Makers of LED lighting need a twelve-nozzle SMT pick and place machine that sets LEDs, chips and lenses on long strip panels. The buyer runs the machine on two shifts in a clean hall and pays for its repairs. Its own technicians work with hand tools, so one failed nozzle must not stop the other eleven, and worn items must be replaceable singly.

Panels pass lengthwise and straight through, from one line unit to the next. Up to 5 mm along each long edge is free for handling. The buyer keeps its tape feeders, which stand 22 mm apart and locate by two 10 mm nose pins, 76 mm apart in height. Operators want to watch the parts being set without opening anything.

We expect to build 150 a year. The maker is a mid-sized machine builder with turning, painting, welding, milling, sheet work and assembly in house. Regular suppliers provide castings, mouldings, forgings, extrusions, printed parts, springs, heat treatment and circuit boards.

| Need | Target or limit |
|---|---|
| Peak placing rate | 45,000 parts an hour |
| Placing accuracy | 0.04 mm |
| Parts | up to 15 mm tall, 20 g on a nozzle |
| Panels | 100 x 100 to 1,200 x 500 mm, 0.5 to 5 mm thick |
| Feeders in place at once | at least 25 |
| Height of the line's belts | 900 mm, plus or minus 20 |
| Floor space, everything fitted | 3,000 mm along the line, 2,100 mm across |
| Mass | at most 1,900 kg |
| Supply | 380 V three-phase, 4 kW; air at 0.6 MPa |
| Works cost | at most 30,000 euros |

---

**Twelve parts in a second, over a panel 1.2 m long**

At 45,000 parts an hour, twelve parts take 0.96 s. That leaves no time to pick them one by one, so I give the nozzles the feeders' 22 mm pitch and let all twelve pick together. The heaviest panel, 1,200 x 500 x 5 mm, weighs about 5.5 kg.

The first choice is what moves along the panel. A gantry would leave the panel still and carry the whole beam over it. The beam I need for stiffness, a 150 x 200 x 10 mm tube 1,630 mm long with a 19.5 mm face plate, weighs about 130 kg in steel. In aluminium it would still be about 45 kg, before magnets, rails and head, and it would need two drives kept square. I fix the beam instead, let the head run across the machine (X), and put the conveyor on a table that runs along the line (Y). The table counts as about 66 kg with its screw and rotor, and needs one drive. The price is length: both panel ends must pass under one row of nozzles, so panel and travel add up to some 2,600 mm. The floor allows 3,000.

**Two drives for two jobs**

The head weighs about 22 kg and should reach 2 m/s. A ball screw of 50 mm lead would have to turn at 2,400 rpm, while a 25 mm screw over the 1,350 mm needed whirls near 2,200. A belt would put a spring between motor and carriage. I use a linear motor of 200 N, 600 N peak, which gives 600 / 22 = 27 m/s². Its magnets pull the carriage with 1.8 kN, or 450 N on each of four size 20 blocks rated at 17.8 kN. The head's weight bends the beam by only 0.002 mm.

The table needs 1 m/s. A second linear motor would want seven magnet plates and another scale, which would cost more. A 25 x 50 ball screw does it at 1,200 rpm; I estimate that it whirls near 1,900, so 1,500 is its safe limit. The 4 N m servo gives 2π x 4 x 0.9 / 0.05 = 450 N, so 6.8 m/s², and 17 m/s² at its peak. A 25 mm step then takes 0.08 to 0.12 s. Two size 25 rails carry the table.

Neither axis can fall, so neither has a brake. If a drive loses power at full speed, the head brings 22 x 2² / 2 = 44 J to an end damper rated at 48 J, and the table 66 x 1² / 2 = 33 J. A head motor still pushing with 600 N would add 8 J over the damper's 14 mm stroke and overload it. The table's servo, at its peak of 1,130 N, would add 16 J and do the same, so both axes need larger dampers.

**Twelve spindles at 22 mm**

One common lift with latches would be cheaper, but its failure would stop every nozzle. Each nozzle gets its own 50 W servo. A 40 mm flange does not fit a 22 mm pitch, so the motors stand in two staggered rows 45 mm apart. A 20-tooth pulley of 2 mm pitch moves 40 mm a turn and gives 25 N. Moving about 0.15 kg at 100 m/s² takes 15 N, and the return spring adds up to 6.5 N. That spring lifts the nozzle when power fails.

Twelve turning motors as well would cost more and crowd the head. Two steppers turn six ball-spline nuts each, through one belt per group. They give about 0.16 N m at the spindles, where I estimate a need of 0.02. Parts are therefore corrected one after another, each just before it is set.

Raised tips stand at 955 mm and a clamped panel's top at 921. A 15 mm part on the nozzle passes over a 15 mm part on the panel with 4 mm to spare.

**Holding panels by 5 mm of edge**

Flat belts carry the edges. Four air cylinders of 20 mm bore press the panel up against fixed lips, so its top is always at the same height whatever its thickness. Loose slats on two rising bars support the middle. A 16 x 5 screw moves the left rail for panels from 96 to 503 mm wide. It gives 700 N against a few newtons of guide friction. A 1 N m stepper drives both belts through a hexagon shaft along which the left pulley slides. Dragging 5.5 kg at a friction of 0.3 takes 16 N, or about 0.17 N m.

**What 150 a year pays for**

A cast bed needs patterns. I weld the frame from S235 tube, 100 x 8 for the base, under a 30 mm deck, and machine the faces that carry guides. Most covers are 1.5 mm DC01, laser-cut, then bent or rolled, so they need no press tools of their own. The main head and table pieces are milled from 6061, mostly flat plates. The part camera's funnel has four faces at 45 degrees for its lights, and I print it in PA12 to save a mould. Guides, screws, motors, valves, cameras and drives are bought.

**Wiring, building and repair**

The motor drives for the nozzles ride on the head. The chain on the beam then carries six cables and two hoses, and none of the fourteen motor leads. The table's chain carries two cables and one hose.

The base and cabinet frames are welded, then bolted together. The electrical trays, fitted out on a bench, slide in from the rear. The Y bed, the table with its assembled conveyor, the feeder bank and the beam follow. The carriage goes on over a stretch without magnets, and the last plates are fitted with it pushed aside. The head is built and leak-tested on a bench. The remaining cables and hoses and the covers come last.

Valves come off the front of the head with two screws each. Lift motors sit behind the head plate, so I expect the head to come off for those. Dowelled pieces are reamed together, so a spare must come as a pair or be reamed again.

**Check against the brief**

- **Rate: missed.** The run between bank and panel, 550 mm each way, takes 0.70 s. Twelve full lifts of 34 mm down and up, one after another at 1 m/s, take 0.82 s. That is at most 28,000 an hour, before any table step. Setting all twelve at once would be faster, but gives up each part's own angle and place. Either way, the X motor overheats if kept at this pace, so in steady work X must keep to 12 m/s²: 264 N for 0.67 s of each 1.70 s heats it like a steady 165 N, at 25,000 an hour at most, again before any table step. The rest of its 200 N is for X's own steps between parts and for the weight of more turning motors. Does that do for the buyer, or should several machines share the work?
- **Accuracy: to be tested.** The table has no scale of its own. A screw 3 K warmer grows 0.05 mm over 1.5 m, so the head's camera must re-read the panel's marks.
- **Parts: height met, 20 g to be tested.** The LED nozzle's 3.2 mm cup holds 0.64 N at 80 kPa. That carries 20 g at rest but not at full X acceleration, so each machine comes with twelve lens nozzles that have an 8 mm cup and go in the same holders. Each holds 4 N, and a 20 g lens lifted at 100 m/s² needs 0.02 x (100 + 9.8) = 2.2 N. At full X acceleration the lens pushes sideways with 0.02 x 27 = 0.54 N, which the 3.8 N left over its weight hold at a friction of 0.14 or more. How well the cup seals on the buyer's lenses is still to be tested.
- **Panels: met for size and thickness.** All twelve nozzles reach the whole panel only up to 269 mm wide. Three slats suit a 200 mm panel; a 500 mm one takes eight, so each machine must come with five more than the model has. A 100 mm panel at the stop is clamped over 60 mm of its length.
- **Feeders: met, 28** at 22 mm, with 10 mm holes 76 mm apart for the nose pins. Not every nozzle reaches every station. The head's camera sees only the left 15, and the others are taught from the pitch.
- **Belt height: met at 900 mm, open at 880.** The feet give 879 to 935 mm. Below 904 mm, so even at 900, the feet's jam nuts must come off, and at 880 mm only 1 mm is left to level an uneven floor, so the legs must be made shorter.
- **Floor space: met,** 2,673 mm along the line over the screw heads and 1,890 mm across to the mouse tray.
- **Mass: met,** 1,700 kg.
- **Supply: met if the hall has a neutral.** Drives, head and pump take 12 A at 220 V, or 2.6 kW; two 240 W supplies bring it to about 3.2 kW. The 220 V is taken from phase to neutral, so the buyer must confirm that the hall has a neutral. The cylinders work at 0.6 MPa.
- **One failed nozzle: missed for turning.** A failed lift leaves the other eleven working, but a seized spindle or turning motor stops its whole group of six from turning. Each spindle must get its own turning motor; the room at 22 mm and the load on the end dampers have to be worked out.
- **Single spares with hand tools: met, with a press in the box.** Nozzles, valves and lift motors can be changed one at a time. The bearings and guide bushes are pressed in, as push fits would add play and let the bushes creep out. So each machine comes with a hand-screwed press, with the sleeves and sizing mandrel for them. A bush is the tightest: at about 57 N/mm² in its bore and a friction of 0.15 it takes 57 x π x 8 x 12 x 0.15 = 2,600 N. The press's M12 screw gives twice that for 5,200 x 0.012 x 0.2 = 12 N m on a spanner.
- **Two shifts: not shown.** Each lift goes down and up some 4,200 times an hour. The life of belts, return springs and chain cables at that pace has to be worked out.
- **View of the parts: to be tested.** The hood and the rear wall have windows, but the head hides the tips from some angles.
- **Works cost: not costed.** The welded frame, the screw on Y and the printed funnel serve it; the hand press and the lens nozzles add to it, and twelve turning motors and two shutters will add more. Prices and hours have to be summed against the 30,000 euros.

Two more points stay open. Keeping hands from the table is missed: the entry slot is 100 mm high and admits a hand, and the exit slot, 30 mm high, admits fingers, which reach the table's rails 30 mm behind it. Each needs a shutter with a safety switch, and the table may move only when both are shut and locked, as a hand could reach the rails before the table stops. Where the shutters fit and what moves and locks them has to be worked out. None fits behind the entry slot, as the rails come within 1.5 mm of the nose when the damper is pressed home. A hand also reaches the moving head through an empty feeder station, between the bank's base at 810 mm and the hood's lip at 1,070 mm, so a guard is needed there too. Many plugs of the same size are told apart only by printed sleeves, and must be keyed against swapping.

**Six spindles on one motor, and a slot for a hand**

The model that follows has neither the shutters nor the twelve turning motors yet, nor the feeder bay's guard, the larger dampers, the shorter legs, the keyed plugs, the five further slats, the hand press and the lens nozzles. Its release waits for all of these, for the tests, the sums on wear and the costing, and for the buyer's answers on the rate and the neutral.

design.py (build123d, millimetres) builds the pieces and their assembly, and ends with product, the parts list, where each made piece names the folder of its shop programs. Its other words: bodies: what moves as one, the first standing still; joins: how the copies of a body hold; joints: a tree, each at 0 in the pose drawn; stops: copies that meet at the end of a range; loops: pins that close a linkage; couples: gears, screws, belts and cables; springs: their two ends; order: each copy with the way it comes from, and how far; show: about six seconds of the product at work; yearly: how many are made in a year; spec: the ratings, loads, sizes and flows of such a product; drives: what moves each axis; tools: tool points with their payload; harnesses: wires and cables with their ends, holds and runs, cut to length; tolerances: datums, sizes and fits that matter, by piece. Part 1 of 7:

FILE: design.py
"""Twelve-nozzle LED and lens placer: a fixed beam with a linear motor, and the board conveyor on a Y table."""

import math
from collections import defaultdict, namedtuple
from contextlib import contextmanager

from build123d import *


# A pair is a span (from, to). Places count from the body's front left corner, on the floor.
# ---- Body
WIDTH, DEPTH, HEIGHT, LENGTH = 1650, 900, 1540, 2550  # the hinges stand 10 above the roof
SKIN, SHEET, THICK_SHEET = 1.5, 3, 5  # covers; brackets; walls and rails that are tapped M5
EDGE_BREAK = 0.3  # of all cut edges of sheet and plate, brushed before bending and coating; drawn square
SKIRT_Z, DECK_Z, WAIST_Z = 145, 630, 1045
SEAM = 1
MIDDLE = WIDTH / 2
PILLAR_W, HOUSING_W = 122, 208
BROW_R, BACK_R = 60, 130
PANEL_SCREW_Z = (172, 570)
FRONT_SCREW_X, PILLAR_SCREW_X = (815, 1467), (93, 1557)
HOUSING_SCREW_Z = (1120, 1285)
HEAD_WAY_Y, HEAD_WAY_Z = (70, 540), 1440  # where beam and head enter the housings
RECESS = 25
SWITCH_X, SWITCH_Z = (1332, 1436), (308, 462)
ISOLATOR_AT, PC_BUTTON_AT = (1388, 412), (1388, 338)
DOOR_TOP, DOOR_SCREW_Z = 555, (172, 527)
DOOR_X = ((PILLAR_W + SEAM, 689), (691, WIDTH - PILLAR_W - SEAM))
ROOF_RAIL_Y, ROOF_RAIL_W, ROOF_RAIL_H = (335, 720), 60, 36
REAR_WINDOW_Z = 1222
TOWER_AT, STOP_AT = (1560, 480), (115, 100)
TOWER_D, TOWER_POLE, TOWER_BASE, TOWER_LAMP = 42, 93, 44, 54

# ---- Hood
HOOD_X = (211, 1439)
HINGE_Y, HINGE_Z, HINGE_X = 300, HEIGHT + 5, (470, 1180)
HOOD_KNEE_Z, HOOD_LIP = 1130, (25, 1070)
WINDOW_X, WINDOW_Z, PANE_LAP, PANE_T = (262, 1388), (1160, 1460), 12, 5
HANDLE_L, STAY_Z = 330, 1372
HANDLE_SCREW_Z, BACKING_SCREW_Z, BACKING_SCREW_PITCH, BACKING_H = 1085, 1105, 160, 40
CLIP_GAP, CLIP_JOG, CLIP_FOOT, CLIP_T, CLIP_L, STUD_PLATE_T = 2, 6, 18, 1, 30, 1.2
HOOD_SWITCH_AT = (30, 1340)
STRUT_X, STRUT_FOOT, STRUT_HEAD = 228, (48, 1428), (195, 1524)
STRUT_OPEN, STRUT_ROD, STRUT_PIN = 265, 125, 8  # between the eyes; rod; shoulder of its pins
CHEEK_RIM, HOOD_FLANGE, HOOD_BUFFER_Z = 14, 30, 1175

# ---- Cabinet and tail
CAB_X = (150, 750)
CAB_MID = sum(CAB_X) / 2
CAB_IN = (CAB_X[0] + SKIN, CAB_X[1] - SKIN)
CAB_Y, NOSE_Y = -1070, -1240
TAIL_Y = NOSE_Y + LENGTH
CHIN_Z, CHIN_R, SHOULDER_Z, CAB_TOP, CAB_R = 635, 85, 990, 1050, 40
SLOT_W, SLOT_Z, SLOT_R = 504, (900, 1000), 18
TAIL_Z, TAIL_ARM_Y = 622, (700, 1220)  # the tail's floor, and the two arms on the deck that carry it
EXIT_W, EXIT_Z = 560, (805, 950)  # the rails reach through it into the exit guard
EXIT_GUARD_L, EXIT_FLANGE, BOARD_SLOT_W, BOARD_SLOT_Z = 120, 22, 510, (910, 940)  # comes off for shipping; its end is 28 beyond the rails in work
VENT_Y, VENT_Z, VENT_L, VENT_W, VENT_PITCH, VENT_ROW = (-825, -245), 388, 85, 8, 117, 22
INLET_X, INLET_Z, INLET_AT, DRAIN_AT = (395, 505), (255, 365), (466, 318), (424, 274)
NOSE_SCREW_PITCH, NOSE_SCREW_Z = 166, 1037
TOP_SKIRT_Z, TOP_SCREW_Z, TOP_SCREW_Y = 962, 976, (-1100, -620, -100)
BOW_Y, BOW_FOOT, BOW_WEB = (-640, -30), 938, 34  # carry the top across its width
SKYLIGHT_X, SKYLIGHT_Y = (235, 625), ((-1150, -660), (-590, -100))
TOP_HANDLE_AT = (208, -830)
SIDE_TAB_Z = (670, 900)
PUMP_DOOR_Y, PUMP_DOOR_TOP = (-1000, -70), 600
SENSOR_BRACKET_Y, SENSOR_BRACKET_Z, BAY_STOP_AT = 24, (978, 1042), (70, 785)

# ---- Console
CONSOLE_X, CONSOLE_Z, CONSOLE_R = (1443, 1743), (1050, 1545), 20  # the hood swings past its left side
CONSOLE_MID = sum(CONSOLE_X) / 2
CONSOLE_BACK, CONSOLE_KNEE, CONSOLE_LIP = -30, (-90, 1168), (-210, 1083)
CONSOLE_FLOOR = CONSOLE_Z[0] + SKIN
SCREEN_W, SCREEN_Z = 250, (1307, 1513)
BUTTON_BAY_W, BUTTON_BAY_Z, BUTTON_BAY_DEEP, BUTTON_PITCH = 186, (1184, 1268), 15, 50
ARM_X, ARM_Z, ARM_T, ARM_REACH = (1555, 1625), (932, 985), 6, 52
MOUSE_TRAY_X, MOUSE_TRAY_Y, MOUSE_AT = (1640, 1890), (-150, -40), (1795, -95)
MAT_T, CHASSIS_T = 8, 4
BUTTONS_AT = [(CONSOLE_MID + k * BUTTON_PITCH, 1232) for k in (-1, 0, 1)]
CONSOLE_CABLE_AT, CONSOLE_PLUGS_Z = (1503, 1130), 875
KEYBOARD_SLOPE = math.degrees(math.atan2(CONSOLE_KNEE[1] - CONSOLE_LIP[1], CONSOLE_KNEE[0] - CONSOLE_LIP[0]))
KEYBOARD_AT = Pos(CONSOLE_MID, (CONSOLE_KNEE[0] + CONSOLE_LIP[0]) / 2, (CONSOLE_KNEE[1] + CONSOLE_LIP[1]) / 2) * Rot(KEYBOARD_SLOPE, 0, 0)

# ---- Frame
FACED, MILL_STOCK = 0.5, 2  # ground off a plate that carries guides; milled off a seat after welding
TUBE, TUBE_WALL = 100, 8
CAB_TUBE, CAB_WALL = 80, 6
PLATE = 20
DECK_T = 30
LEG_X, LEG_Y = (120, 690, 1530), (SKIN + TUBE / 2, DEPTH - SKIN - TUBE / 2)
LEG_Z = (SKIRT_Z, DECK_Z - DECK_T)
CAB_LEG_X, CAB_LEG_Y = (CAB_IN[0] + CAB_TUBE / 2, CAB_IN[1] - CAB_TUBE / 2), CAB_Y + SKIN + CAB_TUBE / 2
CAB_LEG_Z = (SKIRT_Z, DECK_Z - PLATE)
CAB_RAIL_Y = (CAB_LEG_Y + CAB_TUBE / 2, SKIN - PLATE)
FOOT_PLATE, FOOT_Y, CAB_FOOT = (130, 146), (75, DEPTH - 75), (208, CAB_Y + 58)
FOOT_D, FOOT_THREAD, FOOT_HEXAGON = 120, 30, (60, 74)
FOOT_NUT_H, JAM_NUT_H = 15, 25  # the foot goes 20 out and 11 in, and 36 in with its jam nut off
POST, POST_WALL, POST_TOP = (100, 40), 6, 1380
POST_X, POST_Y = (SKIN + POST[0] / 2, WIDTH - SKIN - POST[0] / 2), (SKIN + POST[1] / 2, DEPTH - SKIN - POST[1] / 2)
TAIL_ARM_X = (CAB_IN[0] + POST[0] / 2, CAB_IN[1] - POST[0] / 2)
DECK_HOLES = {"table": (210, 190, 64), "hood": (46, 130, 40), "camera": (805, 170, 40), "bank": (1150, 272, 40), "beam": (1435, 530, 80),
              "console": (WIDTH - 46, 130, 40), "rear limit": (368, 772, 16), "front limit": (368, -575, 16), "motor": (600, -880, 80)}  # x, y, diameter
BAY_Y, BAY_WALL_Z = 300, 934  # a part 15 high passes 6 above the wall
REJECT_TRAY = (28, 120, 11)

# ---- Profile guides: rail width, height, screw, its grip; overall height, gap; block width, length, steel length, holes along, across
Guide = namedtuple("Guide", "width high screw grip height gap block_w block_l steel_l along across")
GUIDE_15 = Guide(15, 15, 4, 9.5, 28, 4.3, 34, 61.4, 39.4, 26, 26)
GUIDE_20 = Guide(20, 17.5, 5, 9, 30, 4.6, 44, 77.5, 50.5, 36, 32)
GUIDE_25 = Guide(23, 22, 6, 13, 36, 5.5, 48, 84, 58, 35, 35)
GUIDE_PITCH = 60

# ---- Stops, bearings and motor faces
BUFFER_D, BUFFER_L = 16, 15
DAMPER_D, DAMPER_L, DAMPER_H = 34, 30, 37  # takes the head at 2 m/s (44 J) or the table at 1 m/s (34 J)
RING_BORE, RING_D, RING_W, RING_FLANGE = 12, 18, 4, 0.8  # bearing F6701
RING_SEAT, RING_JOURNAL = RING_D - 0.01, RING_BORE + 0.01  # M6 and m5, light presses
NEMA14_HOLES, NEMA14_PILOT, NEMA23_HOLES, NEMA23_PILOT, NEMA23_BORE = 26, 22, 47.14, 38.1, 5.1
TAKE_UP = 3  # of the slots in which the head's belts are tensioned

# ---- Y axis
Y_RANGE, Y_LIMITS = (-3, 1410), (-1.5, 1405)  # dampers, with 14 of stroke beyond; limit sensors. A 1200 panel loads at 0 and passes the nozzles from 200 to 1400
Y_LEAD = 50  # 1 m/s at 1200 rpm; a screw this long whips above 1500
TABLE_Y = -610
BEARER, BEARER_Y = (60, 40), (-740, -400, -80, 420, 840)
BED_W, BED_Y, BED_T, BED_SCREW_X = 340, (-795, 990), 25 - FACED, 88
BED_Z = DECK_Z + BEARER[1] + BED_T
Y_RAIL_GAUGE, Y_RAIL_Y, Y_BLOCK_BASE = 260, (-793, 987), 240
Y_SCREW_H, Y_THREAD, Y_MOTOR_L = 34, (-700, 860), 191
Y_SCREW_Z = BED_Z + Y_SCREW_H
Y_NUT_D, Y_NUT_FLOAT = 47, 0.5  # the nut finds the screw's line in its housing before its flange is tightened
Y_NUT_SEAT, Y_STOP_X, Y_FLAG, Y_FLAG_SCREWS = (140, 56), 58, (-3, 17), [(-10, -6), (10, -6)]
Y_SENSOR_X, Y_SENSOR_Y = DECK_HOLES["rear limit"][0], [TABLE_Y + limit + edge for limit, edge in zip(Y_LIMITS, Y_FLAG)]
ON_TABLE = Pos(0, TABLE_Y, 0)
RISER = (48, 58, 50)
STOP_BLOCK = (26, 50, 50)

# ---- Table and conveyor (y from the table's middle)
TABLE_T, TABLE_L = 15, 760
TABLE_UNDER = BED_Z + GUIDE_25.height + RISER[2]
TABLE_Z = TABLE_UNDER + TABLE_T
TRANSPORT_Z = 915  # line height 900 +-20
PANEL = (200, 1200, 1.6)
FIXED_X = 700.5  # inner face of the fixed rail
MOVING_X = FIXED_X - PANEL[0] - 1
TABLE_X = (158, FIXED_X)
RAIL_T, RAIL_L, RAIL_TOP, RAIL_UNDER = 12, 1220, TRANSPORT_Z + 6, 825
PULLEY_D, PULLEY_Y, FLAT_BELT_X, FLAT_BELT_T, HEX_AF = 20, 595, (0.5, 3.5), 1, 8
PULLEY_RIM, RAIL_LEAD_IN = (3.8, 4.8), (3, 30)  # the flange beside the belt; depth and angle of the rails' mouths, IPC-SMEMA-9851
PULLEY_Z = TRANSPORT_Z - FLAT_BELT_T - PULLEY_D / 2
HEX_BORE, CIRCLIP_GROOVE = HEX_AF + 0.05, (11.5, -RAIL_T - RING_FLANGE - 1.1, -RAIL_T - RING_FLANGE)  # the groove is DIN 471 for a 12 mm shaft
HEX_SLIDE = HEX_AF + 0.1
HEX_X, TRANSPORT_BELT_X = (170, 737), FIXED_X + 22
HTD_PITCH, HTD_W, HTD_LAND, HTD_BACK, HTD_TEETH = 3, 9, 0.381, 0.85, 24  # HTD 3M
TRANSPORT_SPAN = (72, -54)
TRANSPORT_MOTOR = (TRANSPORT_SPAN[0] - PULLEY_Y, TRANSPORT_SPAN[1] + PULLEY_Z)
GUARD_R, GUARD_H, GUARD_WALL, GUARD_EARS = (15, 23), 27.5, 1.5, [(51, -7), (21, -47)]
FREE_EDGE = 5  # belts, strips and lips keep within it, IPC-SMEMA-9851
LEDGE_L, LEDGE_T, LEDGE_H, LIP_T, EDGE_SCREW_PITCH = 1160, 3, 10, 2, 220
WIDTH_GUIDE_Y, WIDTH_GUIDE_X, RAIL_FOOT = 300, (180, 680), (44, 56, 20)
WIDTH_SCREW_H, WIDTH_THREAD, WIDTH_LEAD, WIDTH_MOTOR_X = 32, (174, 624), 5, 690
WIDTH_SCREW_Z = TABLE_Z + WIDTH_SCREW_H
CYLINDER, CYLINDER_Z, CYLINDER_ROD, CYLINDER_STROKE = (26, 40, 46), 828, 8, 10
ROD_TOP = CYLINDER_Z + CYLINDER[2] + CYLINDER_ROD
ROD_PLATE = (16, 20, 6)  # the rod's end plate carries a clamp strip's foot up to its bend
CLAMP_Y, STOPPER_Y, STRIP_T, STRIP_TOP = 200, 585, 2, TRANSPORT_Z - 3
STRIP_L, STRIP_WEB, STRIP_REACH = 1120, 1.2, 17  # of the clamp strips
CROSS_BAR_D, CROSS_BAR_X, CROSS_BAR_Y, CROSS_BAR_Z = 16, (186, FIXED_X - 4), (-380, 380), 869  # rise with the clamps, and carry the slats
BAR_HOLDER = (12, 36, 25)
SLAT_W, SLAT_H, SLAT_PITCH, SLAT_Y, SLATS = 52, 24, 54, (-586, 572), 3  # laid on the bars by hand, as many as the board is wide
BOARD_SENSOR_Y, BOARD_SENSOR_Z, BOARD_SENSOR_L, BOARD_SENSOR_EYE = (-420, 530), 860, 20, 11  # the second sees a board of 100 at the stop
TABLE_DRIVE_AT, TABLE_VALVE_AT, TABLE_WINDOWS = (494, -130), (385, 135), ((-270, -95), (45, 165))
AIR_PORT_Z, STOPPER_PORT_Z, TEE_Y = 866, 834, {"left": 135, "right": 90}

# ---- X axis
HEAD_X, HEAD_ENDS = 1137, (310, 1350)  # inside the limits, nozzle 1 reaches the edge of a 500 board and nozzle 12 the last station
ON_HEAD = Pos(HEAD_X, 0, 0)
X_SENSOR_X = (HEAD_ENDS[0], HEAD_ENDS[1] - 50, HEAD_ENDS[1])  # limit, home, limit
BEAM_X, BEAM_Y, BEAM_Z, BEAM_WALL = (10, 1640), (340, 490), (1070, 1270), 10
BEAM_MID_Y, BEAM_MID_Z = sum(BEAM_Y) / 2, sum(BEAM_Z) / 2
FACE_X, FACE_Y = (70, 1590), BEAM_Y[0] - PLATE + FACED
FACE_CLAMPS = (264, 6)  # pitch and number of the holes by which it is held down for welding and milling
UPRIGHT_X, UPRIGHT, UPRIGHT_PAD, UPRIGHT_BOLTS = (78, WIDTH - 78), (120, 200), (130, 290), (80, 245)
X_RAIL_X, X_RAIL_GAUGE, X_BLOCK_BASE = (140, 1520), 150, 220
MAGNET_PLATE, MAGNET_COUNT, COIL = (264, 90, 10), 5, (200, 76, 19)
CARRIAGE_T, CARRIAGE_Z = 15, (BEAM_Z[0] + 2, 1283)  # passes over the beam's pads through the dampers' stroke
CARRIAGE_Y = FACE_Y - GUIDE_20.height - CARRIAGE_T
READER_X, READER_GAP, TAPE_T, X_SENSOR_Y = -125, 0.8, 1.4, 365

# ---- Energy chains: section, bend radius, and where the bend's centre, the fixed end and the moving end lie
Chain = namedtuple("Chain", "wide high radius bend fixed moving")
CHAIN_WALL, CHAIN_TONGUE, SADDLE_T, CHAIN_TIES = 2.5, 34, 5, (50, 30)
X_CHAIN_Y, X_CHAIN, TRAY_X = 462, Chain(66, 35, 58, 657, 800, HEAD_X - 40), (160, 900)
X_TOW_Z = BEAM_Z[1] + SKIN + X_CHAIN.high + 2 * X_CHAIN.radius + SADDLE_T
Y_CHAIN_X, Y_CHAIN, TROUGH_Y = 210, Chain(50, 24, 60, TABLE_Y - 360, -230, TABLE_Y - 335), (-1050, -120)
TIE_MOUNT_H, TIE_SADDLE_FLOOR = 6, 1.5

# ---- Head (x from its middle)
NOZZLES, PITCH, NOZZLE_Y, TIP_Z, STROKE = 12, 22, 190, 955, 40
NOZZLE_X = [(k - (NOZZLES - 1) / 2) * PITCH for k in range(NOZZLES)]
HEAD_W, HEAD_Y, HEAD_Z, HEAD_CHEEK_T = 310, (222, 232), (1020, 1385), 12
HEAD_EDGE, HEAD_DOWEL_Z = (HEAD_W - HEAD_CHEEK_T) / 2, 1210
HOLDER_Z, HOLDER_D, HOLDER_MOUTH, SPLINE_D = (970, 986), 9, 4.6, 6
GUIDE_BAR_Z, SPINDLE_Z, SPINDLE_Y = (1020, 1032), (1050, 1064), 112
TURN_BELT_Z, TURN_PULLEY_TOP, TURN_MOTOR_Y, TURN_IDLER_D = 1069, 1080, 135, 10
BELT_PITCH, BELT_W, BELT_LAND, BELT_BACK = 2, 6, 0.254, 0.376  # GT2
MOTOR_TEETH, SPINDLE_TEETH = 20, 28
MOTOR_R, SPINDLE_R = (n * BELT_PITCH / 2 / math.pi for n in (MOTOR_TEETH, SPINDLE_TEETH))
SWIVEL_Z, LIFTER_Z, TAIL_W, TAIL_L, CLAMP_T = 1150, (1160, 1174), 5, 16, 2  # the tail passes its home sensor at 1
Z_RANGE, COMB_T, COMB_Z = (-1, STROKE), 2, (1110, 1186)  # a nozzle rests at 0, clear of its upper stop
TIP_TRAVEL, TIP_STEM, TIP_SPRING_Z = 2, 2.4, (10, 15)  # the tip gives way at 2 to 4 N
SPRING_D, SPRING_WIRE, SPRING_COILS, SPRING_FREE = 8, 0.6, 35, 100  # 2.8 to 6.5 N, under a spindle that weighs 0.8 N
LIFT_BELT_Y, LIFT_IDLER_Z, LIFT_MOTOR_Z = 208, 1100, (1310, 1355)
MANIFOLD_Y, MANIFOLD_Z, BLOW_Z, GALLERY_Z, OUTLET_Z, VALVE_COIL_H = (112, 142), (1127, 1195), 1143, 1166, 1182, 51
COVER_Y, COVER_Z, COVER_CHAMFER = 140, (1280, 1402), 56
CHEEK_WINDOW = ((HEAD_Y[1] + CARRIAGE_Y) / 2, 1285)
HEAD_BOARD, HEAD_BOARD_Z, HEAD_BOARD_POST = (304, 56), 1316, 45
HOME_BOARD, HOME_BOARD_Z, BOARD_POST = (280, 44), 1180, 8
MARK_PLATE_T, MARK_CAMERA_Z, CAMERA = 6, 1030, (29, 42)
MARK_CAMERA_X = -HEAD_W / 2 - MARK_PLATE_T - CAMERA[0] / 2
TURN_MOTOR_X, HEAD_DRIVE_Y = (-3 * PITCH, 3 * PITCH), (378, 414)
BOARD_T = 1.6

# ---- Feeder bank and part camera
STATIONS, BANK_MID, BANK_W = 28, 1150, 652
STATION_X = [BANK_MID + (k - (STATIONS - 1) / 2) * PITCH for k in range(STATIONS)]
BANK_Y, BANK_Z, WALL_Y, WALL_TOP = (-30, 250), (790, 810), (230, 250), 935
SOCKET_Z, PIN_HOLE_Z, OVAL_Z = 868, (828, 904), 922
SUPPORT_PITCH, SUPPORT_Y, SUPPORT_WEB, SUPPORT_FOOT, SUPPORT_TOE = 310, (20, 230), 18, 15, 32
BAR_AT, BAR_D, TROUGH_Z = (40, 718), 20, 738
FUNNEL_X, FUNNEL_W, FUNNEL_TOP, FUNNEL_MOUTH, FUNNEL_THROAT = 788, 68, 932, 62, 26
PART_CAMERA_DROP, LIGHT_WELL, STAND_T, BANK_PIN_Y = 90, 28, 8, -18
LIGHT_BOARD, LIGHT_PADS_Y = [(-11, -10), (11, -10), (25, 10), (-25, 10)], 5
LIGHTS_AT = [Rot(0, 0, a) * Pos(0, (FUNNEL_MOUTH + FUNNEL_THROAT) / 4, (FUNNEL_THROAT - FUNNEL_MOUTH) / 4) * Rot(45, 0, 0) for a in (0, 90, 180, 270)]
BACKPLANE, BACKPLANE_HOLES = (14 * PITCH - 2, 68), [(u * PITCH, v) for u in (-6, -2, 2, 6) for v in (-28, 28)]

# ---- Electrical bays
TRAY_Y, TRAY_Z = (640, 850), (SKIRT_Z + TUBE, 495)
POWER_TRAY_X, CONTROL_TRAY_X = (750, 1470), (180, 630)
TRAY_WALL = TRAY_Y[0] + SHEET
DIN_X, DIN_Z, DIN_GAP, CASE_Z = (752, 1288), 363, 5, 385  # each supply has 40 free above it, 20 below, and no other beside it
DUCT, DUCT_Z, DUCT_X = (30, 80), (266, 480), 1308  # the lower and upper duct, and the upright one between them
DUCT_FLOOR, DUCT_SLOT, DUCT_SCREW_PITCH = 2, 5, {"Lower duct": 600, "Upper duct": 320, "Upright duct": 120}  # screwed through the slots in their floors
LOWER_DUCT_X, UPPER_DUCT_X = (752, 1460), (896, DUCT_X + DUCT[0] / 2)
IO_BOARD, IO_BOARD_AT = (236, 80), (508, 350)
LINE_SOCKET_X, LINE_SOCKET_Y, LINE_SOCKET_D, LINE_SOCKET_HOLES, LINE_SOCKET_H = (530, 470), 755, 27, 28.6, 14  # upstream and downstream, from under the machine
BAY_FLOOR_X, BAY_FAN_Y = (125, 1525), TRAY_Y[1] + 5
SERVO_DRIVE_X, COMPUTER_X, GLAND_AT = (1365, 1432), 285, (1400, 260)
PUMP_PLATE_Y, PUMP_AT, AIR_UNIT_AT = (-720, -340), (450, -450), (380, -650)

# ---- Fasteners: pitch, clearance hole, cap head, key, button head across and high
Metric = namedtuple("Metric", "pitch clear cap key button dome")
METRIC = {
    2.5: Metric(0.45, 2.9, 4.5, 2, 4.7, 1.3), 3: Metric(0.5, 3.4, 5.5, 2.5, 5.7, 1.65), 4: Metric(0.7, 4.5, 7, 3, 7.6, 2.2),
    5: Metric(0.8, 5.5, 8.5, 4, 9.5, 2.75), 6: Metric(1, 6.6, 10, 5, 10.5, 3.3), 8: Metric(1.25, 9, 13, 6, 14, 4.4),
    12: Metric(1.75, 13.5, 18, 10, 21, 6.6),
}
CLINCH_HOLE, COLLAR = 6.4, {3: 6.9, 4: 9.4}  # for a clinch nut M5; of the flanged heads of ISO 7380-2
LEAD_IN = 0.3
DOWEL_L = {4: 20, 10: 40}  # ISO 2338 m6, in holes reamed H7

UP, DOWN, FRONT, BACK, LEFT, RIGHT = (Vector(v) for v in ((0, 0, 1), (0, 0, -1), (0, -1, 0), (0, 1, 0), (-1, 0, 0), (1, 0, 0)))
EARTH_STRAPS = {  # the screw on the frame, then the stud on the cover: place, the way its face looks, the way the wire leaves
    "Cabinet": (((530, CAB_LEG_Y, SKIRT_Z + CAB_TUBE), UP, RIGHT), ((620, CAB_Y + SKIN, 320), BACK, DOWN)),
    "Hood": (((HOUSING_W, 410, 1485), RIGHT, FRONT), ((265, 240, HEIGHT - SKIN), DOWN, RIGHT)),
    "Front panel": (((1150, LEG_Y[0], TRAY_Z[0]), UP, RIGHT), ((1250, SKIN, 350), BACK, DOWN)),
    "Control door": (((500, DEPTH - 28, TRAY_Z[0]), UP, RIGHT), ((600, DEPTH - SKIN, 340), FRONT, DOWN)),
    "Power door": (((1300, DEPTH - 28, TRAY_Z[0]), UP, RIGHT), ((1400, DEPTH - SKIN, 340), FRONT, DOWN)),
    "Pump door": (((CAB_LEG_X[0], -900, SKIRT_Z + CAB_TUBE), UP, BACK), ((CAB_IN[0], -770, 280), RIGHT, FRONT)),
}
CUT, KEEP = Mode.SUBTRACT, Mode.INTERSECT


# ================================================================ Features
# A feature runs along an axis over a span. It is sketched in (y, z) for "X", (x, z) for "Y" and (x, y) for "Z".
def about(centre, size):
    return centre - size / 2, centre + size / 2


def after(start, size):
    return min(start, start + size), max(start, start + size)


def inset(span, by):
    return span[0] + by, span[1] - by


def mid(span):
    return (span[0] + span[1]) / 2


def size_of(span):
    return span[1] - span[0]


def row(centre, pitch, count):
    return [centre + (k - (count - 1) / 2) * pitch for k in range(count)]


def grid(us, vs):
    return [(u, v) for u in us for v in vs]


def on_circle(d, angles):
    return [(d / 2 * math.cos(math.radians(a)), d / 2 * math.sin(math.radians(a))) for a in angles]


def tuck_y(z):
    """The hood's outer face where it tucks in below the window."""
    return HOOD_LIP[0] * (HOOD_KNEE_Z - z) / (HOOD_KNEE_Z - HOOD_LIP[1])


def plane_of(axis, span):
    return {"X": Plane.YZ.offset(span[0]), "Y": Plane.XZ.offset(-span[1]), "Z": Plane.XY.offset(span[0])}[axis]


def block(x, y, z, mode=Mode.ADD):
    with Locations((mid(x), mid(y), mid(z))):
        Box(size_of(x), size_of(y), size_of(z), mode=mode)


def pull(sketch, axis, span, mode):
    plane = plane_of(axis, span)
    with BuildPart() as feature:
        extrude(plane * sketch.sketch, size_of(span), dir=plane.z_dir)
    add(feature.part, mode=mode)


def prism(axis, corners, span, mode=Mode.ADD):
    """A polygon; a third number at a corner is its radius."""
    with BuildSketch() as sketch:
        Polygon(*[c[:2] for c in corners], align=None)
        for u, v, radius in sorted((c for c in corners if len(c) == 3), key=lambda c: c[2]):
            fillet(sketch.vertices().sort_by_distance((u, v, 0))[0], radius)
    pull(sketch, axis, span, mode)


def slab(axis, u, v, radius, span, mode=Mode.ADD):
    with BuildSketch() as sketch, Locations((mid(u), mid(v))):
        RectangleRounded(size_of(u), size_of(v), radius)
    pull(sketch, axis, span, mode)


def rounds(axis, d, span, centres=((0, 0),), mode=Mode.ADD):
    with BuildSketch() as sketch, Locations(*centres):
        Circle(d / 2)
    pull(sketch, axis, span, mode)


def bores(axis, d, span, centres=((0, 0),)):
    rounds(axis, d, span, centres, CUT)


def slots(axis, length, width, span, centres, angle=0):
    with BuildSketch() as sketch, Locations(*centres):
        SlotOverall(length, width, rotation=angle)
    pull(sketch, axis, span, CUT)


def hexagon(flats, span, mode=Mode.ADD):
    with BuildSketch() as sketch:
        RegularPolygon(flats / 2, 6, major_radius=False)
    pull(sketch, "Z", span, mode)


def turned(profile, mode=Mode.ADD):
    """A closed outline of (diameter, z), revolved about z."""
    with BuildPart() as feature:
        with BuildSketch(Plane.XZ):
            Polygon(*[(d / 2, z) for d, z in profile], align=None)
        revolve(axis=Axis.Z)
    add(feature.part, mode=mode)


def seats(d, depth, mouths, way):
    """Fitting bores with a lead-in, open toward way."""
    with Locations(*[facing(mouth, way) for mouth in mouths]):
        turned([(0, 0), (d + 2 * LEAD_IN, 0), (d, -LEAD_IN), (d, -depth), (0, -depth)], CUT)


def folded(axis, path, thick, span):
    """Bent sheet that lies to the left of a path. Bends have an inside radius of one thickness, or the outside radius given at the corner."""
    points = [Vector(p[:2]) for p in path]
    runs = [(b - a).normalized() for a, b in zip(points, points[1:])]
    near, far = [], []
    for k, point in enumerate(points):
        before, beyond = runs[max(k - 1, 0)], runs[min(k, len(runs) - 1)]
        other = point + UP.cross(before + beyond) * (thick / (1 + before.dot(beyond)))
        outside = path[k][2] if len(path[k]) == 3 else 2 * thick
        turn = before.cross(beyond).Z
        radii = [(), ()] if abs(turn) < 1e-9 else [(outside,), (outside - thick,)][:: 1 if turn > 0 else -1]
        near.append((point.X, point.Y, *radii[0]))
        far.append((other.X, other.Y, *radii[1]))
    prism(axis, near + far[::-1], span)


def pan(x, z, rim_y, depth):
    """A folded recess behind an opening x by z."""
    floor = rim_y + depth
    outer_x, outer_z = inset(x, -SKIN), inset(z, -SKIN)
    folded("Z", [(outer_x[1], rim_y), (outer_x[1], floor), (outer_x[0], floor), (outer_x[0], rim_y)], SKIN, inset(z, 2))
    folded("X", [(rim_y, outer_z[0]), (floor, outer_z[0]), (floor, outer_z[1]), (rim_y, outer_z[1])], SKIN, inset(x, 2))


def box_tube(axis, u, v, wall, length):
    """A hollow section about the origin, with a vent hole for welding."""
    slab(axis, about(0, u), about(0, v), 1.5 * wall, about(0, length))
    slab(axis, about(0, u - 2 * wall), about(0, v - 2 * wall), wall / 2, about(0, length), CUT)
    bores("Y" if axis == "Z" else "Z", 6, (0, v / 2) if axis == "Z" else (-v / 2, 0))


def facing(point, way, x_dir=None):
    """The place at a point whose z points along way."""
    return Plane(origin=point, z_dir=way, x_dir=x_dir or (BACK if abs(way.X) > 0.9 else RIGHT)).location


def datum(piece):
    """The workplane on which a piece is drawn with its sub-assembly's sizes and comes to lie about its own origin."""
    return DATUMS[piece].inverse()


def screw_holes(piece, part):
    """Drills, counterbores and taps a piece for the screws that the order of assembly gives it."""
    batches, solid = defaultdict(list), part.part
    for hole in HOLES[piece].values():
        depth, core = hole.depth, 0
        if hole.pitch and "folder" in PIECES[piece]:
            depth, core = depth + 2 * hole.pitch, 2 * hole.pitch
        floor = depth + core + 0.3 * hole.d + 1
        if (core or hole.pinned) and not solid.is_inside(hole.mouth - hole.way * floor):
            depth, core = floor, 0
        batches[hole.d, depth].append(facing(hole.mouth, hole.way))
        if core:
            batches[hole.d - hole.pitch, depth + core].append(facing(hole.mouth, hole.way))
    for (d, depth), places in batches.items():
        with Locations(*[part.workplanes[0].location.inverse() * place for place in places]):
            Cylinder(d / 2, depth, align=(Align.CENTER, Align.CENTER, Align.MAX), mode=CUT)


# ================================================================ Materials, finishes, and units that come as several pieces
STEEL, SHEET_STEEL, GALVANISED, STAINLESS, ALU = "mild steel S235", "steel DC01", "galvanised steel DX51D", "stainless steel 304", "aluminium 6061-T6"
WHITE, BLUE, BLACK, DARK, BLACK_ALU = "#f1f2f5 paint", "#1257ad paint", "black paint", "#26282c paint", "black anodised aluminium"
ACETAL = "acetal (POM)"
TINTED, SMOKED = "#0a3f9e clear", "#15181c clear"
X_GUIDE = "profile rail 20, 1380 long, with two preloaded carriages, 17.8 kN"
Y_GUIDE = "profile rail 25, 1780 long, with two preloaded carriages, 26.5 kN"
WIDTH_GUIDE = "profile rail and carriage 15, standard, 500 long, 11.4 kN"
Y_BALL_SCREW = "ball screw and nut 25 x 50, ground, thread 1560 long, 8.5 kN"
WIDTH_BALL_SCREW = "ball screw and nut 16 x 5, counterbored flange, thread 450 long, 13.5 kN"
Y_FIXED_UNIT = "fixed bearing unit BK20, paired angular contact bearings 7004 with lock nut"
Y_FLOATING_UNIT = "floating bearing unit BF20, ball bearing 6004 with circlip"
WIDTH_FIXED_UNIT = "fixed bearing unit 12, paired angular contact bearings with lock nut"
WIDTH_FLOATING_UNIT = "floating bearing unit 10, ball bearing 6200 with circlip"
BEARING_6701 = "flanged ball bearing F6701 ZZ C3, 12 x 18 x 4"  # C3 clearance, as both rings are pressed
BALL_SPLINE = "hollow ball spline 6 with nut, ends M5"
LINEAR_MOTOR = "iron-core linear motor 230 V, 200 N, 600 N peak, coil and magnet plates"
Y_SERVO = "AC servo motor 230 V 1 kW, 4 N m, 2500 rpm, flange 80, rotor 3 kg cm2, 17-bit encoder"
LIFT_SERVO = "servo motor 48 V 50 W, 0.16 N m, 3000 rpm, flange 40, 17-bit encoder"
NEMA14 = "NEMA stepper motor 14, 35 x 38 with its absolute encoder, D shaft 5, 0.12 N m"
NEMA23 = "NEMA stepper motor 23, 56 x 51, D shaft 8, 1 N m"
LIFT_IDLER = "idler pulley GT2, 20 teeth, with ball bearings on a sleeve"
TURN_IDLER = "smooth idler roller 10 x 7 with ball bearings on a sleeve"
BELT_IDLER = "flanged conveyor idler 20 with ball bearing on a sleeve"
AIR_CYLINDER = "free-mount air cylinder 20 x 10, spring return, non-rotating rod with end plate, with push-in fitting"
SWIVEL = "rotary vacuum joint M12 x 1 with two ball bearings and seal, for 4 mm hose"
SPRUNG_NOZZLE = "vacuum nozzle with a 4 N ring magnet, face seal, and a keyed soft-cup tip on a compression spring, 2 mm at 2 to 4 N"
HOOD_HINGE = "butt hinge 80 x 60"
GAS_SPRING = "hood strut: gas spring 6/15 with end stop and flat eyes, 265 long, stroke 100, 200 N"
ISOLATOR = "rotary isolator switch, four poles, 400 V 25 A, red and yellow"
TOWER = "signal tower 42, red, amber and green LED lamps, 24 V 3 W"
MONITOR = "open-frame touch monitor 12 inch, 24 V 15 W"
SPLINE_L, SWIVEL_TOP, FITTING_L, LENS_L = SWIVEL_Z - HOLDER_Z[1], 16, 20, 40
CAMERA_HOLES, CAMERA_PORTS, SENSOR = (-8, -36), (-6.5, 7.5), (30, 16, 11)  # the ports: network, trigger
PULLEY_HUB, TURN_MOTOR_L = (-12, -5), 38
TURN_IDLERS = [(14, -32), (PITCH, -12), (-PITCH, -12)]  # 7 teeth of the motor's pulley are in mesh, and 8 or more of each spindle's
BUTTON_CAP = [(26, 0), (25, 2.5), (19, 2.5), (19, 4), (0, 4.5)]
MONITOR_DEEP = CONSOLE_BACK - CHASSIS_T - CONSOLE_KNEE[0] - SKIN
HTD_FACE, HTD_FLANGE, HTD_HUB = 10.3, 1.2, (-13.85, -6.35)
TO_FOOT, TO_HEAD = (Vector(eye) - Vector(HINGE_Y, HINGE_Z) for eye in (STRUT_FOOT, STRUT_HEAD))
STRUT_SPREAD = [math.acos((TO_FOOT.length**2 + TO_HEAD.length**2 - strut**2) / (2 * TO_FOOT.length * TO_HEAD.length)) for strut in ((TO_HEAD - TO_FOOT).length, STRUT_OPEN)]
HOOD_OPEN = math.degrees(size_of(STRUT_SPREAD))
DIN_UNITS = {"Terminal row": (136, 84, 72), "Breaker": (72, 85, 72), "Mains filter": (45, 110, 90), "Contactor": (45, 80, 90), "Safety relay": (23, 100, 112),
             "Head supply": (48, 124, 127), "Logic supply": (39, 124, 117)}  # wide, high, deep
X_ENERGY_CHAIN = "energy chain 30 x 54, R58, with end brackets that have threaded bushes M4"
Y_ENERGY_CHAIN = "energy chain 19 x 38, R60, with end brackets that have threaded bushes M4"
SERVO_DRIVE, COMPUTER, HEAD_DRIVE_H = (56, 150, 135), (170, 150, 120), 92


def male(d, start, end, pitch=None):
    return {"male": True, "d": d, "pitch": pitch or METRIC[d].pitch, "from": [0, 0, start], "to": [0, 0, end]}


# ================================================================ Headers of the made boards, J1 first: place along the board, upper (1) or lower (-1) edge, nets
Header = namedtuple("Header", "x edge nets")


def header_row(start, edge, headers):
    """A dash stands for an empty way."""
    placed = {}
    for name, nets in headers.items():
        width = 2.5 * len(nets.split()) + 4.5
        placed[name], start = Header(start + width / 2, edge, [None if net == "-" else net for net in nets.split()]), start + width
    return placed


BOARD_PLUGS = {  # on the IO board, supply, tower, computer, upstream and downstream each have a plug that fits no other header
    "IO board": header_row(-107, 1, {
        "supply": "+24VL GND +24VF GND SAFE -", "right feeders": "+24VF GND BUS_A BUS_B BANK_HIGH", "left feeders": "+24VF GND BUS_A BUS_B BANK_LOW", "lights": "+24V LIGHT",
        "feeder sensor": "+24V GND FEEDER_UP", "tower": "+24V RED AMBER GREEN", "X_MIN": "+24V GND X_MIN", "X_HOME": "+24V GND X_HOME", "X_MAX": "+24V GND X_MAX",
        "start": "+24V START", "halt": "+24V HALT", "fan 1": "+24V GND", "fan 2": "+24V GND", "air": "+24V GND AIR", "Y_MIN": "+24V GND Y_MIN", "Y_MAX": "+24V GND Y_MAX",
        "computer": "GND BUS_A BUS_B"}) | header_row(-40, -1, {
        "fan 3": "+24V GND", "upstream": "READY READY_RETURN +24V OFFERED", "downstream": "+24V WANTED DONE DONE_RETURN -"}),  # pins 1 to 4 of IPC-SMEMA-9851
    "Valve board": {
        "drive": Header(0, 1, "+24VL GND CLOCK LATCH OFF DATA_IN DATA_OUT".split()),
        **{f"valve {n}": Header(x + PITCH / 2, -1, ["+24V", f"VALVE{n}", "GND", f"HELD{n}"]) for n, x in enumerate(NOZZLE_X, 1)},
        "ring light": Header(NOZZLE_X[0] - PITCH / 2, -1, ["+24V", "RING"])},
    "Home board": {"drive": Header(4 * PITCH, 1, "+5V GND CLOCK LATCH DATA_OUT".split())},
    "Backplane": {"supply": Header(0, -1, "+24VF GND BUS_A BUS_B BANK".split())},
}


# ================================================================ Frame
def cable_holes(z, *names):
    for x, y, d in map(DECK_HOLES.get, names):
        bores("Z", d, z, [(x, y)])


def make_base_leg():
    with BuildPart() as part:
        box_tube("Z", TUBE, TUBE, TUBE_WALL, size_of(LEG_Z))
        screw_holes("Base leg", part)
    return part.part


def make_short_rail():
    with BuildPart() as part:
        box_tube("X", TUBE, TUBE, TUBE_WALL, size_of(LEG_X[:2]) - TUBE)
        screw_holes("Short rail", part)
    return part.part


def make_long_rail():
    with BuildPart() as part:
        box_tube("X", TUBE, TUBE, TUBE_WALL, size_of(LEG_X[1:]) - TUBE)
        screw_holes("Long rail", part)
    return part.part


def make_cross_rail():
    with BuildPart() as part:
        box_tube("Y", TUBE, TUBE, TUBE_WALL, size_of(LEG_Y) - TUBE)
        screw_holes("Cross rail", part)
    return part.part


def make_foot_plate():
    with BuildPart() as part:
        slab("Z", about(0, FOOT_PLATE[0]), about(0, FOOT_PLATE[1]), 4, (-PLATE, 0))
        screw_holes("Foot plate", part)
    return part.part


def make_deck():
    with BuildPart(datum("Deck")) as part:
        z = after(DECK_Z, -DECK_T)
        slab("Z", inset((0, WIDTH), 3), inset((0, DEPTH), 3), 6, z)
        cable_holes(z, "table", "hood", "camera", "bank", "beam", "console", "rear limit")
        screw_holes("Deck", part)
    return part.part


def make_corner_post():
    with BuildPart() as part:
        box_tube("Z", *POST, POST_WALL, POST_TOP - DECK_Z)
        screw_holes("Corner post", part)
    return part.part


def make_cabinet_leg():
    with BuildPart() as part:
        box_tube("Z", CAB_TUBE, CAB_TUBE, CAB_WALL, size_of(CAB_LEG_Z))
    return part.part


def make_cabinet_rail():
    with BuildPart() as part:
        box_tube("Y", CAB_TUBE, CAB_TUBE, CAB_WALL, size_of(CAB_RAIL_Y))
        screw_holes("Cabinet rail", part)
    return part.part


def make_cabinet_cross_rail():
    with BuildPart() as part:
        box_tube("X", CAB_TUBE, CAB_TUBE, CAB_WALL, size_of(CAB_LEG_X) - CAB_TUBE)
        screw_holes("Cabinet cross rail", part)
    return part.part


def make_joint_plate():
    with BuildPart() as part:
        slab("Y", about(0, size_of(CAB_IN) - 2), about(0, CAB_TUBE), 4, (-PLATE, 0))
        screw_holes("Joint plate", part)
    return part.part


def make_cabinet_deck():
    with BuildPart(datum("Cabinet deck")) as part:
        z = (CAB_LEG_Z[1], DECK_Z)
        slab("Z", inset(CAB_X, 3), (CAB_Y + 3, 1), 6, z)
        cable_holes(z, "front limit", "motor")
        screw_holes("Cabinet deck", part)
    return part.part


def make_upright():
    with BuildPart() as part:
        box_tube("Z", *UPRIGHT, TUBE_WALL, BEAM_Z[0] - DECK_Z - 3 * PLATE)
        screw_holes("Upright", part)
    return part.part


def make_upright_pad():
    with BuildPart() as part:
        slab("Z", about(0, UPRIGHT_PAD[0]), about(0, UPRIGHT_PAD[1]), 8, (0, PLATE))
        screw_holes("Upright pad", part)
    return part.part


def make_upright_cap():
    with BuildPart() as part:
        slab("Z", about(0, UPRIGHT_PAD[0]), about(0, UPRIGHT_PAD[1]), 8, (0, PLATE))
        screw_holes("Upright cap", part)
    return part.part


def make_beam():
    with BuildPart() as part:
        box_tube("X", size_of(BEAM_Y), size_of(BEAM_Z), BEAM_WALL, size_of(BEAM_X))
        screw_holes("Beam", part)
    return part.part


def make_beam_face():
    with BuildPart(datum("Beam face")) as part:
        slab("Y", FACE_X, BEAM_Z, 4, (FACE_Y, BEAM_Y[0]))
        bores("Y", METRIC[6].clear, (FACE_Y, BEAM_Y[0]), [(x, BEAM_MID_Z) for x in row(mid(FACE_X), *FACE_CLAMPS)])
        screw_holes("Beam face", part)
    return part.part


def make_bearer():
    with BuildPart() as part:
        block(about(0, BED_W), about(0, BEARER[0]), about(0, BEARER[1]))
        screw_holes("Bearer", part)
    return part.part


def make_y_bed():
    with BuildPart(datum("Y bed")) as part:
        slab("Z", about(CAB_MID, BED_W), BED_Y, 6, after(BED_Z, -BED_T))
        cable_holes(after(BED_Z, -BED_T), "front limit", "rear limit")
        screw_holes("Y bed", part)
    return part.part


# ================================================================ Covers
def housing_outline(shrink):
    y, top = inset((0, DEPTH), shrink), HEIGHT - shrink
    return [(y[1], WAIST_Z + SEAM), (y[1], top, BACK_R - shrink), (y[0], top, BROW_R - shrink), (y[0], WAIST_Z + SEAM)]


def vent_field(centre):
    """Seven rows of three and two slots in turn."""
    return [(u, z) for k, z in enumerate(row(VENT_Z, VENT_ROW, 7)) for u in row(centre, VENT_PITCH, 3 - k % 2)]


def cabinet_side(x, tab=()):
    outline = [(NOSE_Y, SHOULDER_Z), (NOSE_Y, CHIN_Z, CHIN_R), (CAB_Y, CHIN_Z), (CAB_Y, SKIRT_Z), (0, SKIRT_Z), *tab, (0, SHOULDER_Z)]
    prism("X", outline, x)


def cabinet_vents(x):
    slots("X", VENT_L, VENT_W, x, [spot for y in VENT_Y for spot in vent_field(y)])


def arch(x, z, radius):
    return [(x[1], z[0]), (x[1], z[1], radius), (x[0], z[1], radius), (x[0], z[0])]


def rear_door(x):
    y = after(DEPTH, -SKIN)
    slab("Y", x, (SKIRT_Z, DOOR_TOP), 2, y)
    slots("Y", VENT_L, VENT_W, y, vent_field(mid(x)))


def window_stay(side):
    heel, top = 2 * SHEET + 2, 122
    sweep = [(heel, 0), (185, 0, 300), (325, top), (250, top), (170, 56, 160), (66, 56, 40), (66, top), (heel, top)]
    prism("Y", [(side * x, *rest) for x, *rest in sweep], (0, SHEET))
    folded("Z", [(0, 62), (0, 0), (side * 20, 0)][::side], SHEET, after(top, -28))


def make_front_panel():
    with BuildPart(datum("Front panel")) as part:
        slab("Y", (CAB_X[1] + SEAM / 2, WIDTH - PILLAR_W - SEAM), (SKIRT_Z, DECK_Z), 1, (0, SKIN))
        slab("Y", SWITCH_X, SWITCH_Z, 3, (0, SKIN), CUT)
        screw_holes("Front panel", part)
    return part.part


def make_switch_recess():
    with BuildPart(datum("Switch recess")) as part:
        pan(SWITCH_X, SWITCH_Z, SKIN, RECESS)
        bores("Y", 22.5, after(RECESS, SKIN), [ISOLATOR_AT, PC_BUTTON_AT])  # IEC 60947 cut-outs of 22 mm
        screw_holes("Switch recess", part)
    return part.part


def make_right_panel():
    with BuildPart(datum("Right panel")) as part:
        edge = WIDTH - PILLAR_W
        folded("Z", [(edge, 0), (WIDTH, 0), (WIDTH, DEPTH), (edge, DEPTH)], SKIN, (SKIRT_Z, WAIST_Z))
        screw_holes("Right panel", part)
    return part.part


def make_left_panel():
    with BuildPart(datum("Left panel")) as part:
        folded("Z", [(PILLAR_W, DEPTH), (0, DEPTH), (0, 0), (CAB_X[0] - SEAM, 0)], SKIN, (SKIRT_Z, WAIST_Z))
        screw_holes("Left panel", part)
    return part.part


def make_control_door():
    with BuildPart(datum("Control door")) as part:
        rear_door(DOOR_X[0])
        screw_holes("Control door", part)
    return part.part


def make_power_door():
    with BuildPart(datum("Power door")) as part:
        rear_door(DOOR_X[1])
        screw_holes("Power door", part)
    return part.part


def make_left_housing():
    with BuildPart(datum("Left housing")) as part:
        folded("X", housing_outline(0), SKIN, (0, HOUSING_W))
        bores("Z", 22.5, after(HEIGHT, -SKIN), [STOP_AT])
        screw_holes("Left housing", part)
    return part.part


def make_right_housing():
    with BuildPart(datum("Right housing")) as part:
        folded("X", housing_outline(0), SKIN, after(WIDTH, -HOUSING_W))
        bores("Z", 16, after(HEIGHT, -SKIN), [TOWER_AT])
        bores("Y", 40, (0, SKIN), [CONSOLE_CABLE_AT])
        screw_holes("Right housing", part)
    return part.part


def make_housing_side():
    with BuildPart(datum("Housing side")) as part:
        prism("X", housing_outline(SKIN), (0, SKIN))
    return part.part


def make_housing_wall():
    with BuildPart(datum("Housing wall")) as part:
        front, rear = HEAD_WAY_Y
        way = [(front, WAIST_Z + SEAM), (front, HEAD_WAY_Z, 20), (rear, HEAD_WAY_Z, 20), (rear, WAIST_Z + SEAM)]
        prism("X", housing_outline(SKIN) + way, after(HOUSING_W, -THICK_SHEET))
        screw_holes("Housing wall", part)
    return part.part


def make_roof_rail():
    with BuildPart(datum("Roof rail")) as part:
        x, y, top = (HOUSING_W, WIDTH - HOUSING_W), about(ROOF_RAIL_Y[0], ROOF_RAIL_W), HEIGHT - SKIN
        low = top - ROOF_RAIL_H
        folded("X", [(y[1], low), (y[1], top), (y[0], top), (y[0], low)], THICK_SHEET, inset(x, 24))
        folded("Y", [(x[1], low), (x[1], top), (x[0], top), (x[0], low)], THICK_SHEET, inset(y, 11))
        screw_holes("Roof rail", part)
    return part.part


def make_roof():
    with BuildPart(datum("Roof")) as part:
        y, low = after(DEPTH, -SKIN), DOOR_TOP + 2 * SEAM
        folded("X", [(DEPTH, low), (DEPTH, HEIGHT, BACK_R), (HINGE_Y + 3, HEIGHT)], SKIN, inset((0, WIDTH), HOUSING_W + SEAM))
        block((DOOR_X[0][0], DOOR_X[1][1]), y, (low, WAIST_Z))  # the back wall, with its window and the table's way
        slab("Y", CAB_IN, (TAIL_Z + 4, SLOT_Z[1]), 4, y, CUT)
        slab("Y", WINDOW_X, about(REAR_WINDOW_Z, size_of(WINDOW_Z)), 12, y, CUT)
        screw_holes("Roof", part)
    return part.part


def make_hood():
    with BuildPart(datum("Hood")) as part:
        folded("X", [(HINGE_Y - 3, HEIGHT - HOOD_FLANGE), (HINGE_Y - 3, HEIGHT), (0, HEIGHT, BROW_R), (0, HOOD_KNEE_Z, 80), HOOD_LIP], SKIN, HOOD_X)
        slab("Y", WINDOW_X, WINDOW_Z, 12, (0, SKIN), CUT)
        screw_holes("Hood", part)
    return part.part


def make_hood_cheek():
    with BuildPart(datum("Hood cheek")) as part:
        top, rear, lug = HEIGHT - SKIN, HINGE_Y - 6, STAY_Z + 90
        outline = [(rear, top), (SKIN, top, BROW_R - SKIN), (SKIN, WINDOW_Z[0]), (CHEEK_RIM, WINDOW_Z[0]), (CHEEK_RIM, lug - 30, 20),
                   (CHEEK_RIM + 40, lug, 20), (STRUT_HEAD[0] + 35, lug, 20), (rear, HEIGHT - HOOD_FLANGE)]
        prism("X", outline, after(HOOD_X[0], SHEET))
        screw_holes("Hood cheek", part)
    return part.part

def make_window():
    with BuildPart() as part:
        slab("Y", about(0, size_of(WINDOW_X) + 2 * PANE_LAP), about(0, size_of(WINDOW_Z) + 2 * PANE_LAP), 15, (0, PANE_T))
    return part.part


def pane_rail(length):
    """A Z section about the pane's edge, with its tongue toward -x"""
    high = PANE_T + 0.3
    folded("Y", [(2 - PANE_LAP, high), (CLIP_GAP, high), (CLIP_GAP + CLIP_JOG, 0), (CLIP_GAP + CLIP_FOOT, 0)], CLIP_T, about(0, length))


def make_skylight_rail():
    with BuildPart() as part:
        pane_rail(size_of(SKYLIGHT_Y[0]))
        screw_holes("Skylight rail", part)
    return part.part


def make_window_rail():
    with BuildPart() as part:
        pane_rail(size_of(WINDOW_X))
    return part.part


def make_pane_clip():
    with BuildPart() as part:
        heel, knee = CLIP_FOOT / 2, -CLIP_FOOT / 2 - CLIP_JOG
        folded("Y", [(knee - PANE_LAP, PANE_T), (knee, PANE_T), (-heel, STUD_PLATE_T), (heel, STUD_PLATE_T)], CLIP_T, about(0, CLIP_L))
        bores("Z", METRIC[5].clear, (0, PANE_T))
    return part.part


def make_left_window_stay():
    with BuildPart() as part:
        window_stay(1)
        screw_holes("Left window stay", part)
    return part.part


def make_right_window_stay():
    with BuildPart() as part:
        window_stay(-1)
        screw_holes("Right window stay", part)
    return part.part


def make_hood_handle():
    with BuildPart(datum("Hood handle")) as part:
        front, low, high = -12, HOOD_LIP[1] + 2, HOOD_LIP[1] + 24
        outline = [(front, low - 6), (front + 5, low - 6), (front + 5, high - 6), (3, high - 6), (3, low), (tuck_y(low), low), (tuck_y(high), high), (front, high)]
        prism("X", outline, about(MIDDLE, HANDLE_L))
        screw_holes("Hood handle", part)
    return part.part


def make_handle_backing():
    with BuildPart() as part:
        slab("Z", about(0, HANDLE_L), about(0, BACKING_H), 4, (0, SHEET))  # spreads the pull on the handle
        screw_holes("Handle backing", part)
    return part.part


def make_long_strut_post():
    with BuildPart() as part:
        rounds("Z", 14, (0, STRUT_X - STRUT_PIN / 2 - HOUSING_W))
        screw_holes("Long strut post", part)
    return part.part


def make_short_strut_post():
    with BuildPart() as part:
        rounds("Z", 14, (0, STRUT_X - STRUT_PIN / 2 - HOOD_X[0] - SHEET))
        screw_holes("Short strut post", part)
    return part.part


def make_cabinet_right_side():
    with BuildPart(datum("Cabinet right side")) as part:
        cabinet_side((CAB_IN[1], CAB_X[1]), [(0, SIDE_TAB_Z[0]), (36, SIDE_TAB_Z[0], 4), (36, SIDE_TAB_Z[1], 4), (0, SIDE_TAB_Z[1])])
        cabinet_vents((CAB_IN[1], CAB_X[1]))
        screw_holes("Cabinet right side", part)
    return part.part


def make_cabinet_left_side():
    with BuildPart(datum("Cabinet left side")) as part:
        x = (CAB_X[0], CAB_IN[0])
        cabinet_side(x)
        slab("X", inset(PUMP_DOOR_Y, -SEAM), (0, PUMP_DOOR_TOP + SEAM), 3, x, CUT)
        screw_holes("Cabinet left side", part)
    return part.part


def make_pump_door():
    with BuildPart(datum("Pump door")) as part:
        x = (CAB_X[0], CAB_IN[0])  # for the regulator, the pump and the fans' filters
        slab("X", PUMP_DOOR_Y, (SKIRT_Z, PUMP_DOOR_TOP), 2, x)
        cabinet_vents(x)
        screw_holes("Pump door", part)
    return part.part


def make_cabinet_front():
    with BuildPart(datum("Cabinet front")) as part:
        block(CAB_IN, after(CAB_Y, SKIN), (SKIRT_Z, CHIN_Z + SKIN))
        slab("Y", INLET_X, INLET_Z, 8, after(CAB_Y, SKIN), CUT)
        screw_holes("Cabinet front", part)
    return part.part


def make_inlet_recess():
    with BuildPart(datum("Inlet recess")) as part:
        pan(INLET_X, INLET_Z, CAB_Y + SKIN, RECESS)
        bores("Y", 16.5, after(CAB_Y + RECESS, SKIN), [INLET_AT])
        bores("Y", 6.6, after(CAB_Y + RECESS, SKIN), [DRAIN_AT])  # for a drain hose from the air filter
    return part.part


def make_nose():
    with BuildPart(datum("Nose")) as part:
        folded("X", [(NOSE_Y, CAB_TOP), (NOSE_Y, CHIN_Z, CHIN_R), (CAB_Y, CHIN_Z)], SKIN, CAB_IN)
        prism("Y", arch(CAB_IN, (SKIRT_Z, CAB_TOP), CAB_R - SKIN), (NOSE_Y, CAB_Y), KEEP)
        slab("Y", about(CAB_MID, SLOT_W), SLOT_Z, SLOT_R, after(NOSE_Y, SKIN), CUT)
        screw_holes("Nose", part)
    return part.part


def make_cabinet_top():
    with BuildPart(datum("Cabinet top")) as part:
        flange = inset(CAB_X, CAB_R + 3)
        folded("Y", arch(CAB_IN, (TOP_SKIRT_Z, CAB_TOP), CAB_R - SKIN), SKIN, (NOSE_Y + 2, -SEAM))
        block(inset(flange, -2), after(NOSE_Y, 6), after(CAB_TOP, -SKIN), CUT)  # bend reliefs
        folded("X", [(NOSE_Y + 20, CAB_TOP), (NOSE_Y + SKIN, CAB_TOP), (NOSE_Y + SKIN, NOSE_SCREW_Z - 12)], SKIN, flange)
        for y in SKYLIGHT_Y:
            slab("Z", SKYLIGHT_X, y, 40, after(CAB_TOP, -SKIN), CUT)
        screw_holes("Cabinet top", part)
    return part.part


def make_top_bow():
    with BuildPart(datum("Top bow")) as part:
        y, x, top = about(BOW_Y[0], SHEET), inset(CAB_IN, SKIN), CAB_TOP - SKIN  # the top lies on its back and both skirts stand on its feet
        prism("Y", arch(x, (BOW_FOOT, top), CAB_R - 2 * SKIN), y)
        block(CAB_IN, y, (BOW_FOOT, TOP_SKIRT_Z))
        prism("Y", arch(inset(x, BOW_WEB - 10), (BOW_FOOT, top - BOW_WEB), CAB_R), y, CUT)
    return part.part


def make_skylight():
    with BuildPart() as part:
        slab("Z", about(0, size_of(SKYLIGHT_X) + 2 * PANE_LAP), about(0, size_of(SKYLIGHT_Y[0]) + 2 * PANE_LAP), 45, (-PANE_T, 0))
    return part.part


def make_tail_cover():
    with BuildPart(datum("Tail cover")) as part:
        folded("Y", arch(CAB_X, (TAIL_Z, CAB_TOP), CAB_R), SKIN, (DEPTH, TAIL_Y))
        prism("X", [(DEPTH, TAIL_Z), (TAIL_Y, TAIL_Z, CHIN_R), (TAIL_Y, HEIGHT), (DEPTH, HEIGHT)], CAB_X, KEEP)
        screw_holes("Tail cover", part)
    return part.part


def make_tail_end():
    with BuildPart(datum("Tail end")) as part:
        folded("X", [(DEPTH, TAIL_Z), (TAIL_Y, TAIL_Z, CHIN_R), (TAIL_Y, CAB_TOP - SKIN)], SKIN, CAB_IN)
        prism("Y", arch(CAB_IN, (SKIRT_Z, CAB_TOP - SKIN), CAB_R - SKIN), (DEPTH, TAIL_Y), KEEP)
        slab("Y", about(CAB_MID, EXIT_W), EXIT_Z, SLOT_R, after(TAIL_Y, -SKIN), CUT)
        screw_holes("Tail end", part)
    return part.part


def make_tail_arm():
    with BuildPart() as part:
        box_tube("Y", *POST, POST_WALL, size_of(TAIL_ARM_Y))
        screw_holes("Tail arm", part)
    return part.part


def make_exit_guard():
    with BuildPart(datum("Exit guard")) as part:
        (low, high), end = inset(EXIT_Z, -SKIN), TAIL_Y + EXIT_GUARD_L  # only the board passes its slot
        rim = TAIL_Y + SKIN
        folded("X", [(rim, low - EXIT_FLANGE), (rim, low), (end, low), (end, high), (rim, high), (rim, high + EXIT_FLANGE)], SKIN, about(CAB_MID, EXIT_W))
        slab("Y", about(CAB_MID, BOARD_SLOT_W), BOARD_SLOT_Z, 4, after(end, -SKIN), CUT)
        screw_holes("Exit guard", part)
    return part.part


def make_exit_guard_side():
    with BuildPart() as part:
        half = size_of(EXIT_Z) / 2 + SKIN
        prism("X", [(0, -half), (EXIT_GUARD_L, -half, 2 * SKIN), (EXIT_GUARD_L, half, 2 * SKIN), (0, half)], about(0, SKIN))
    return part.part
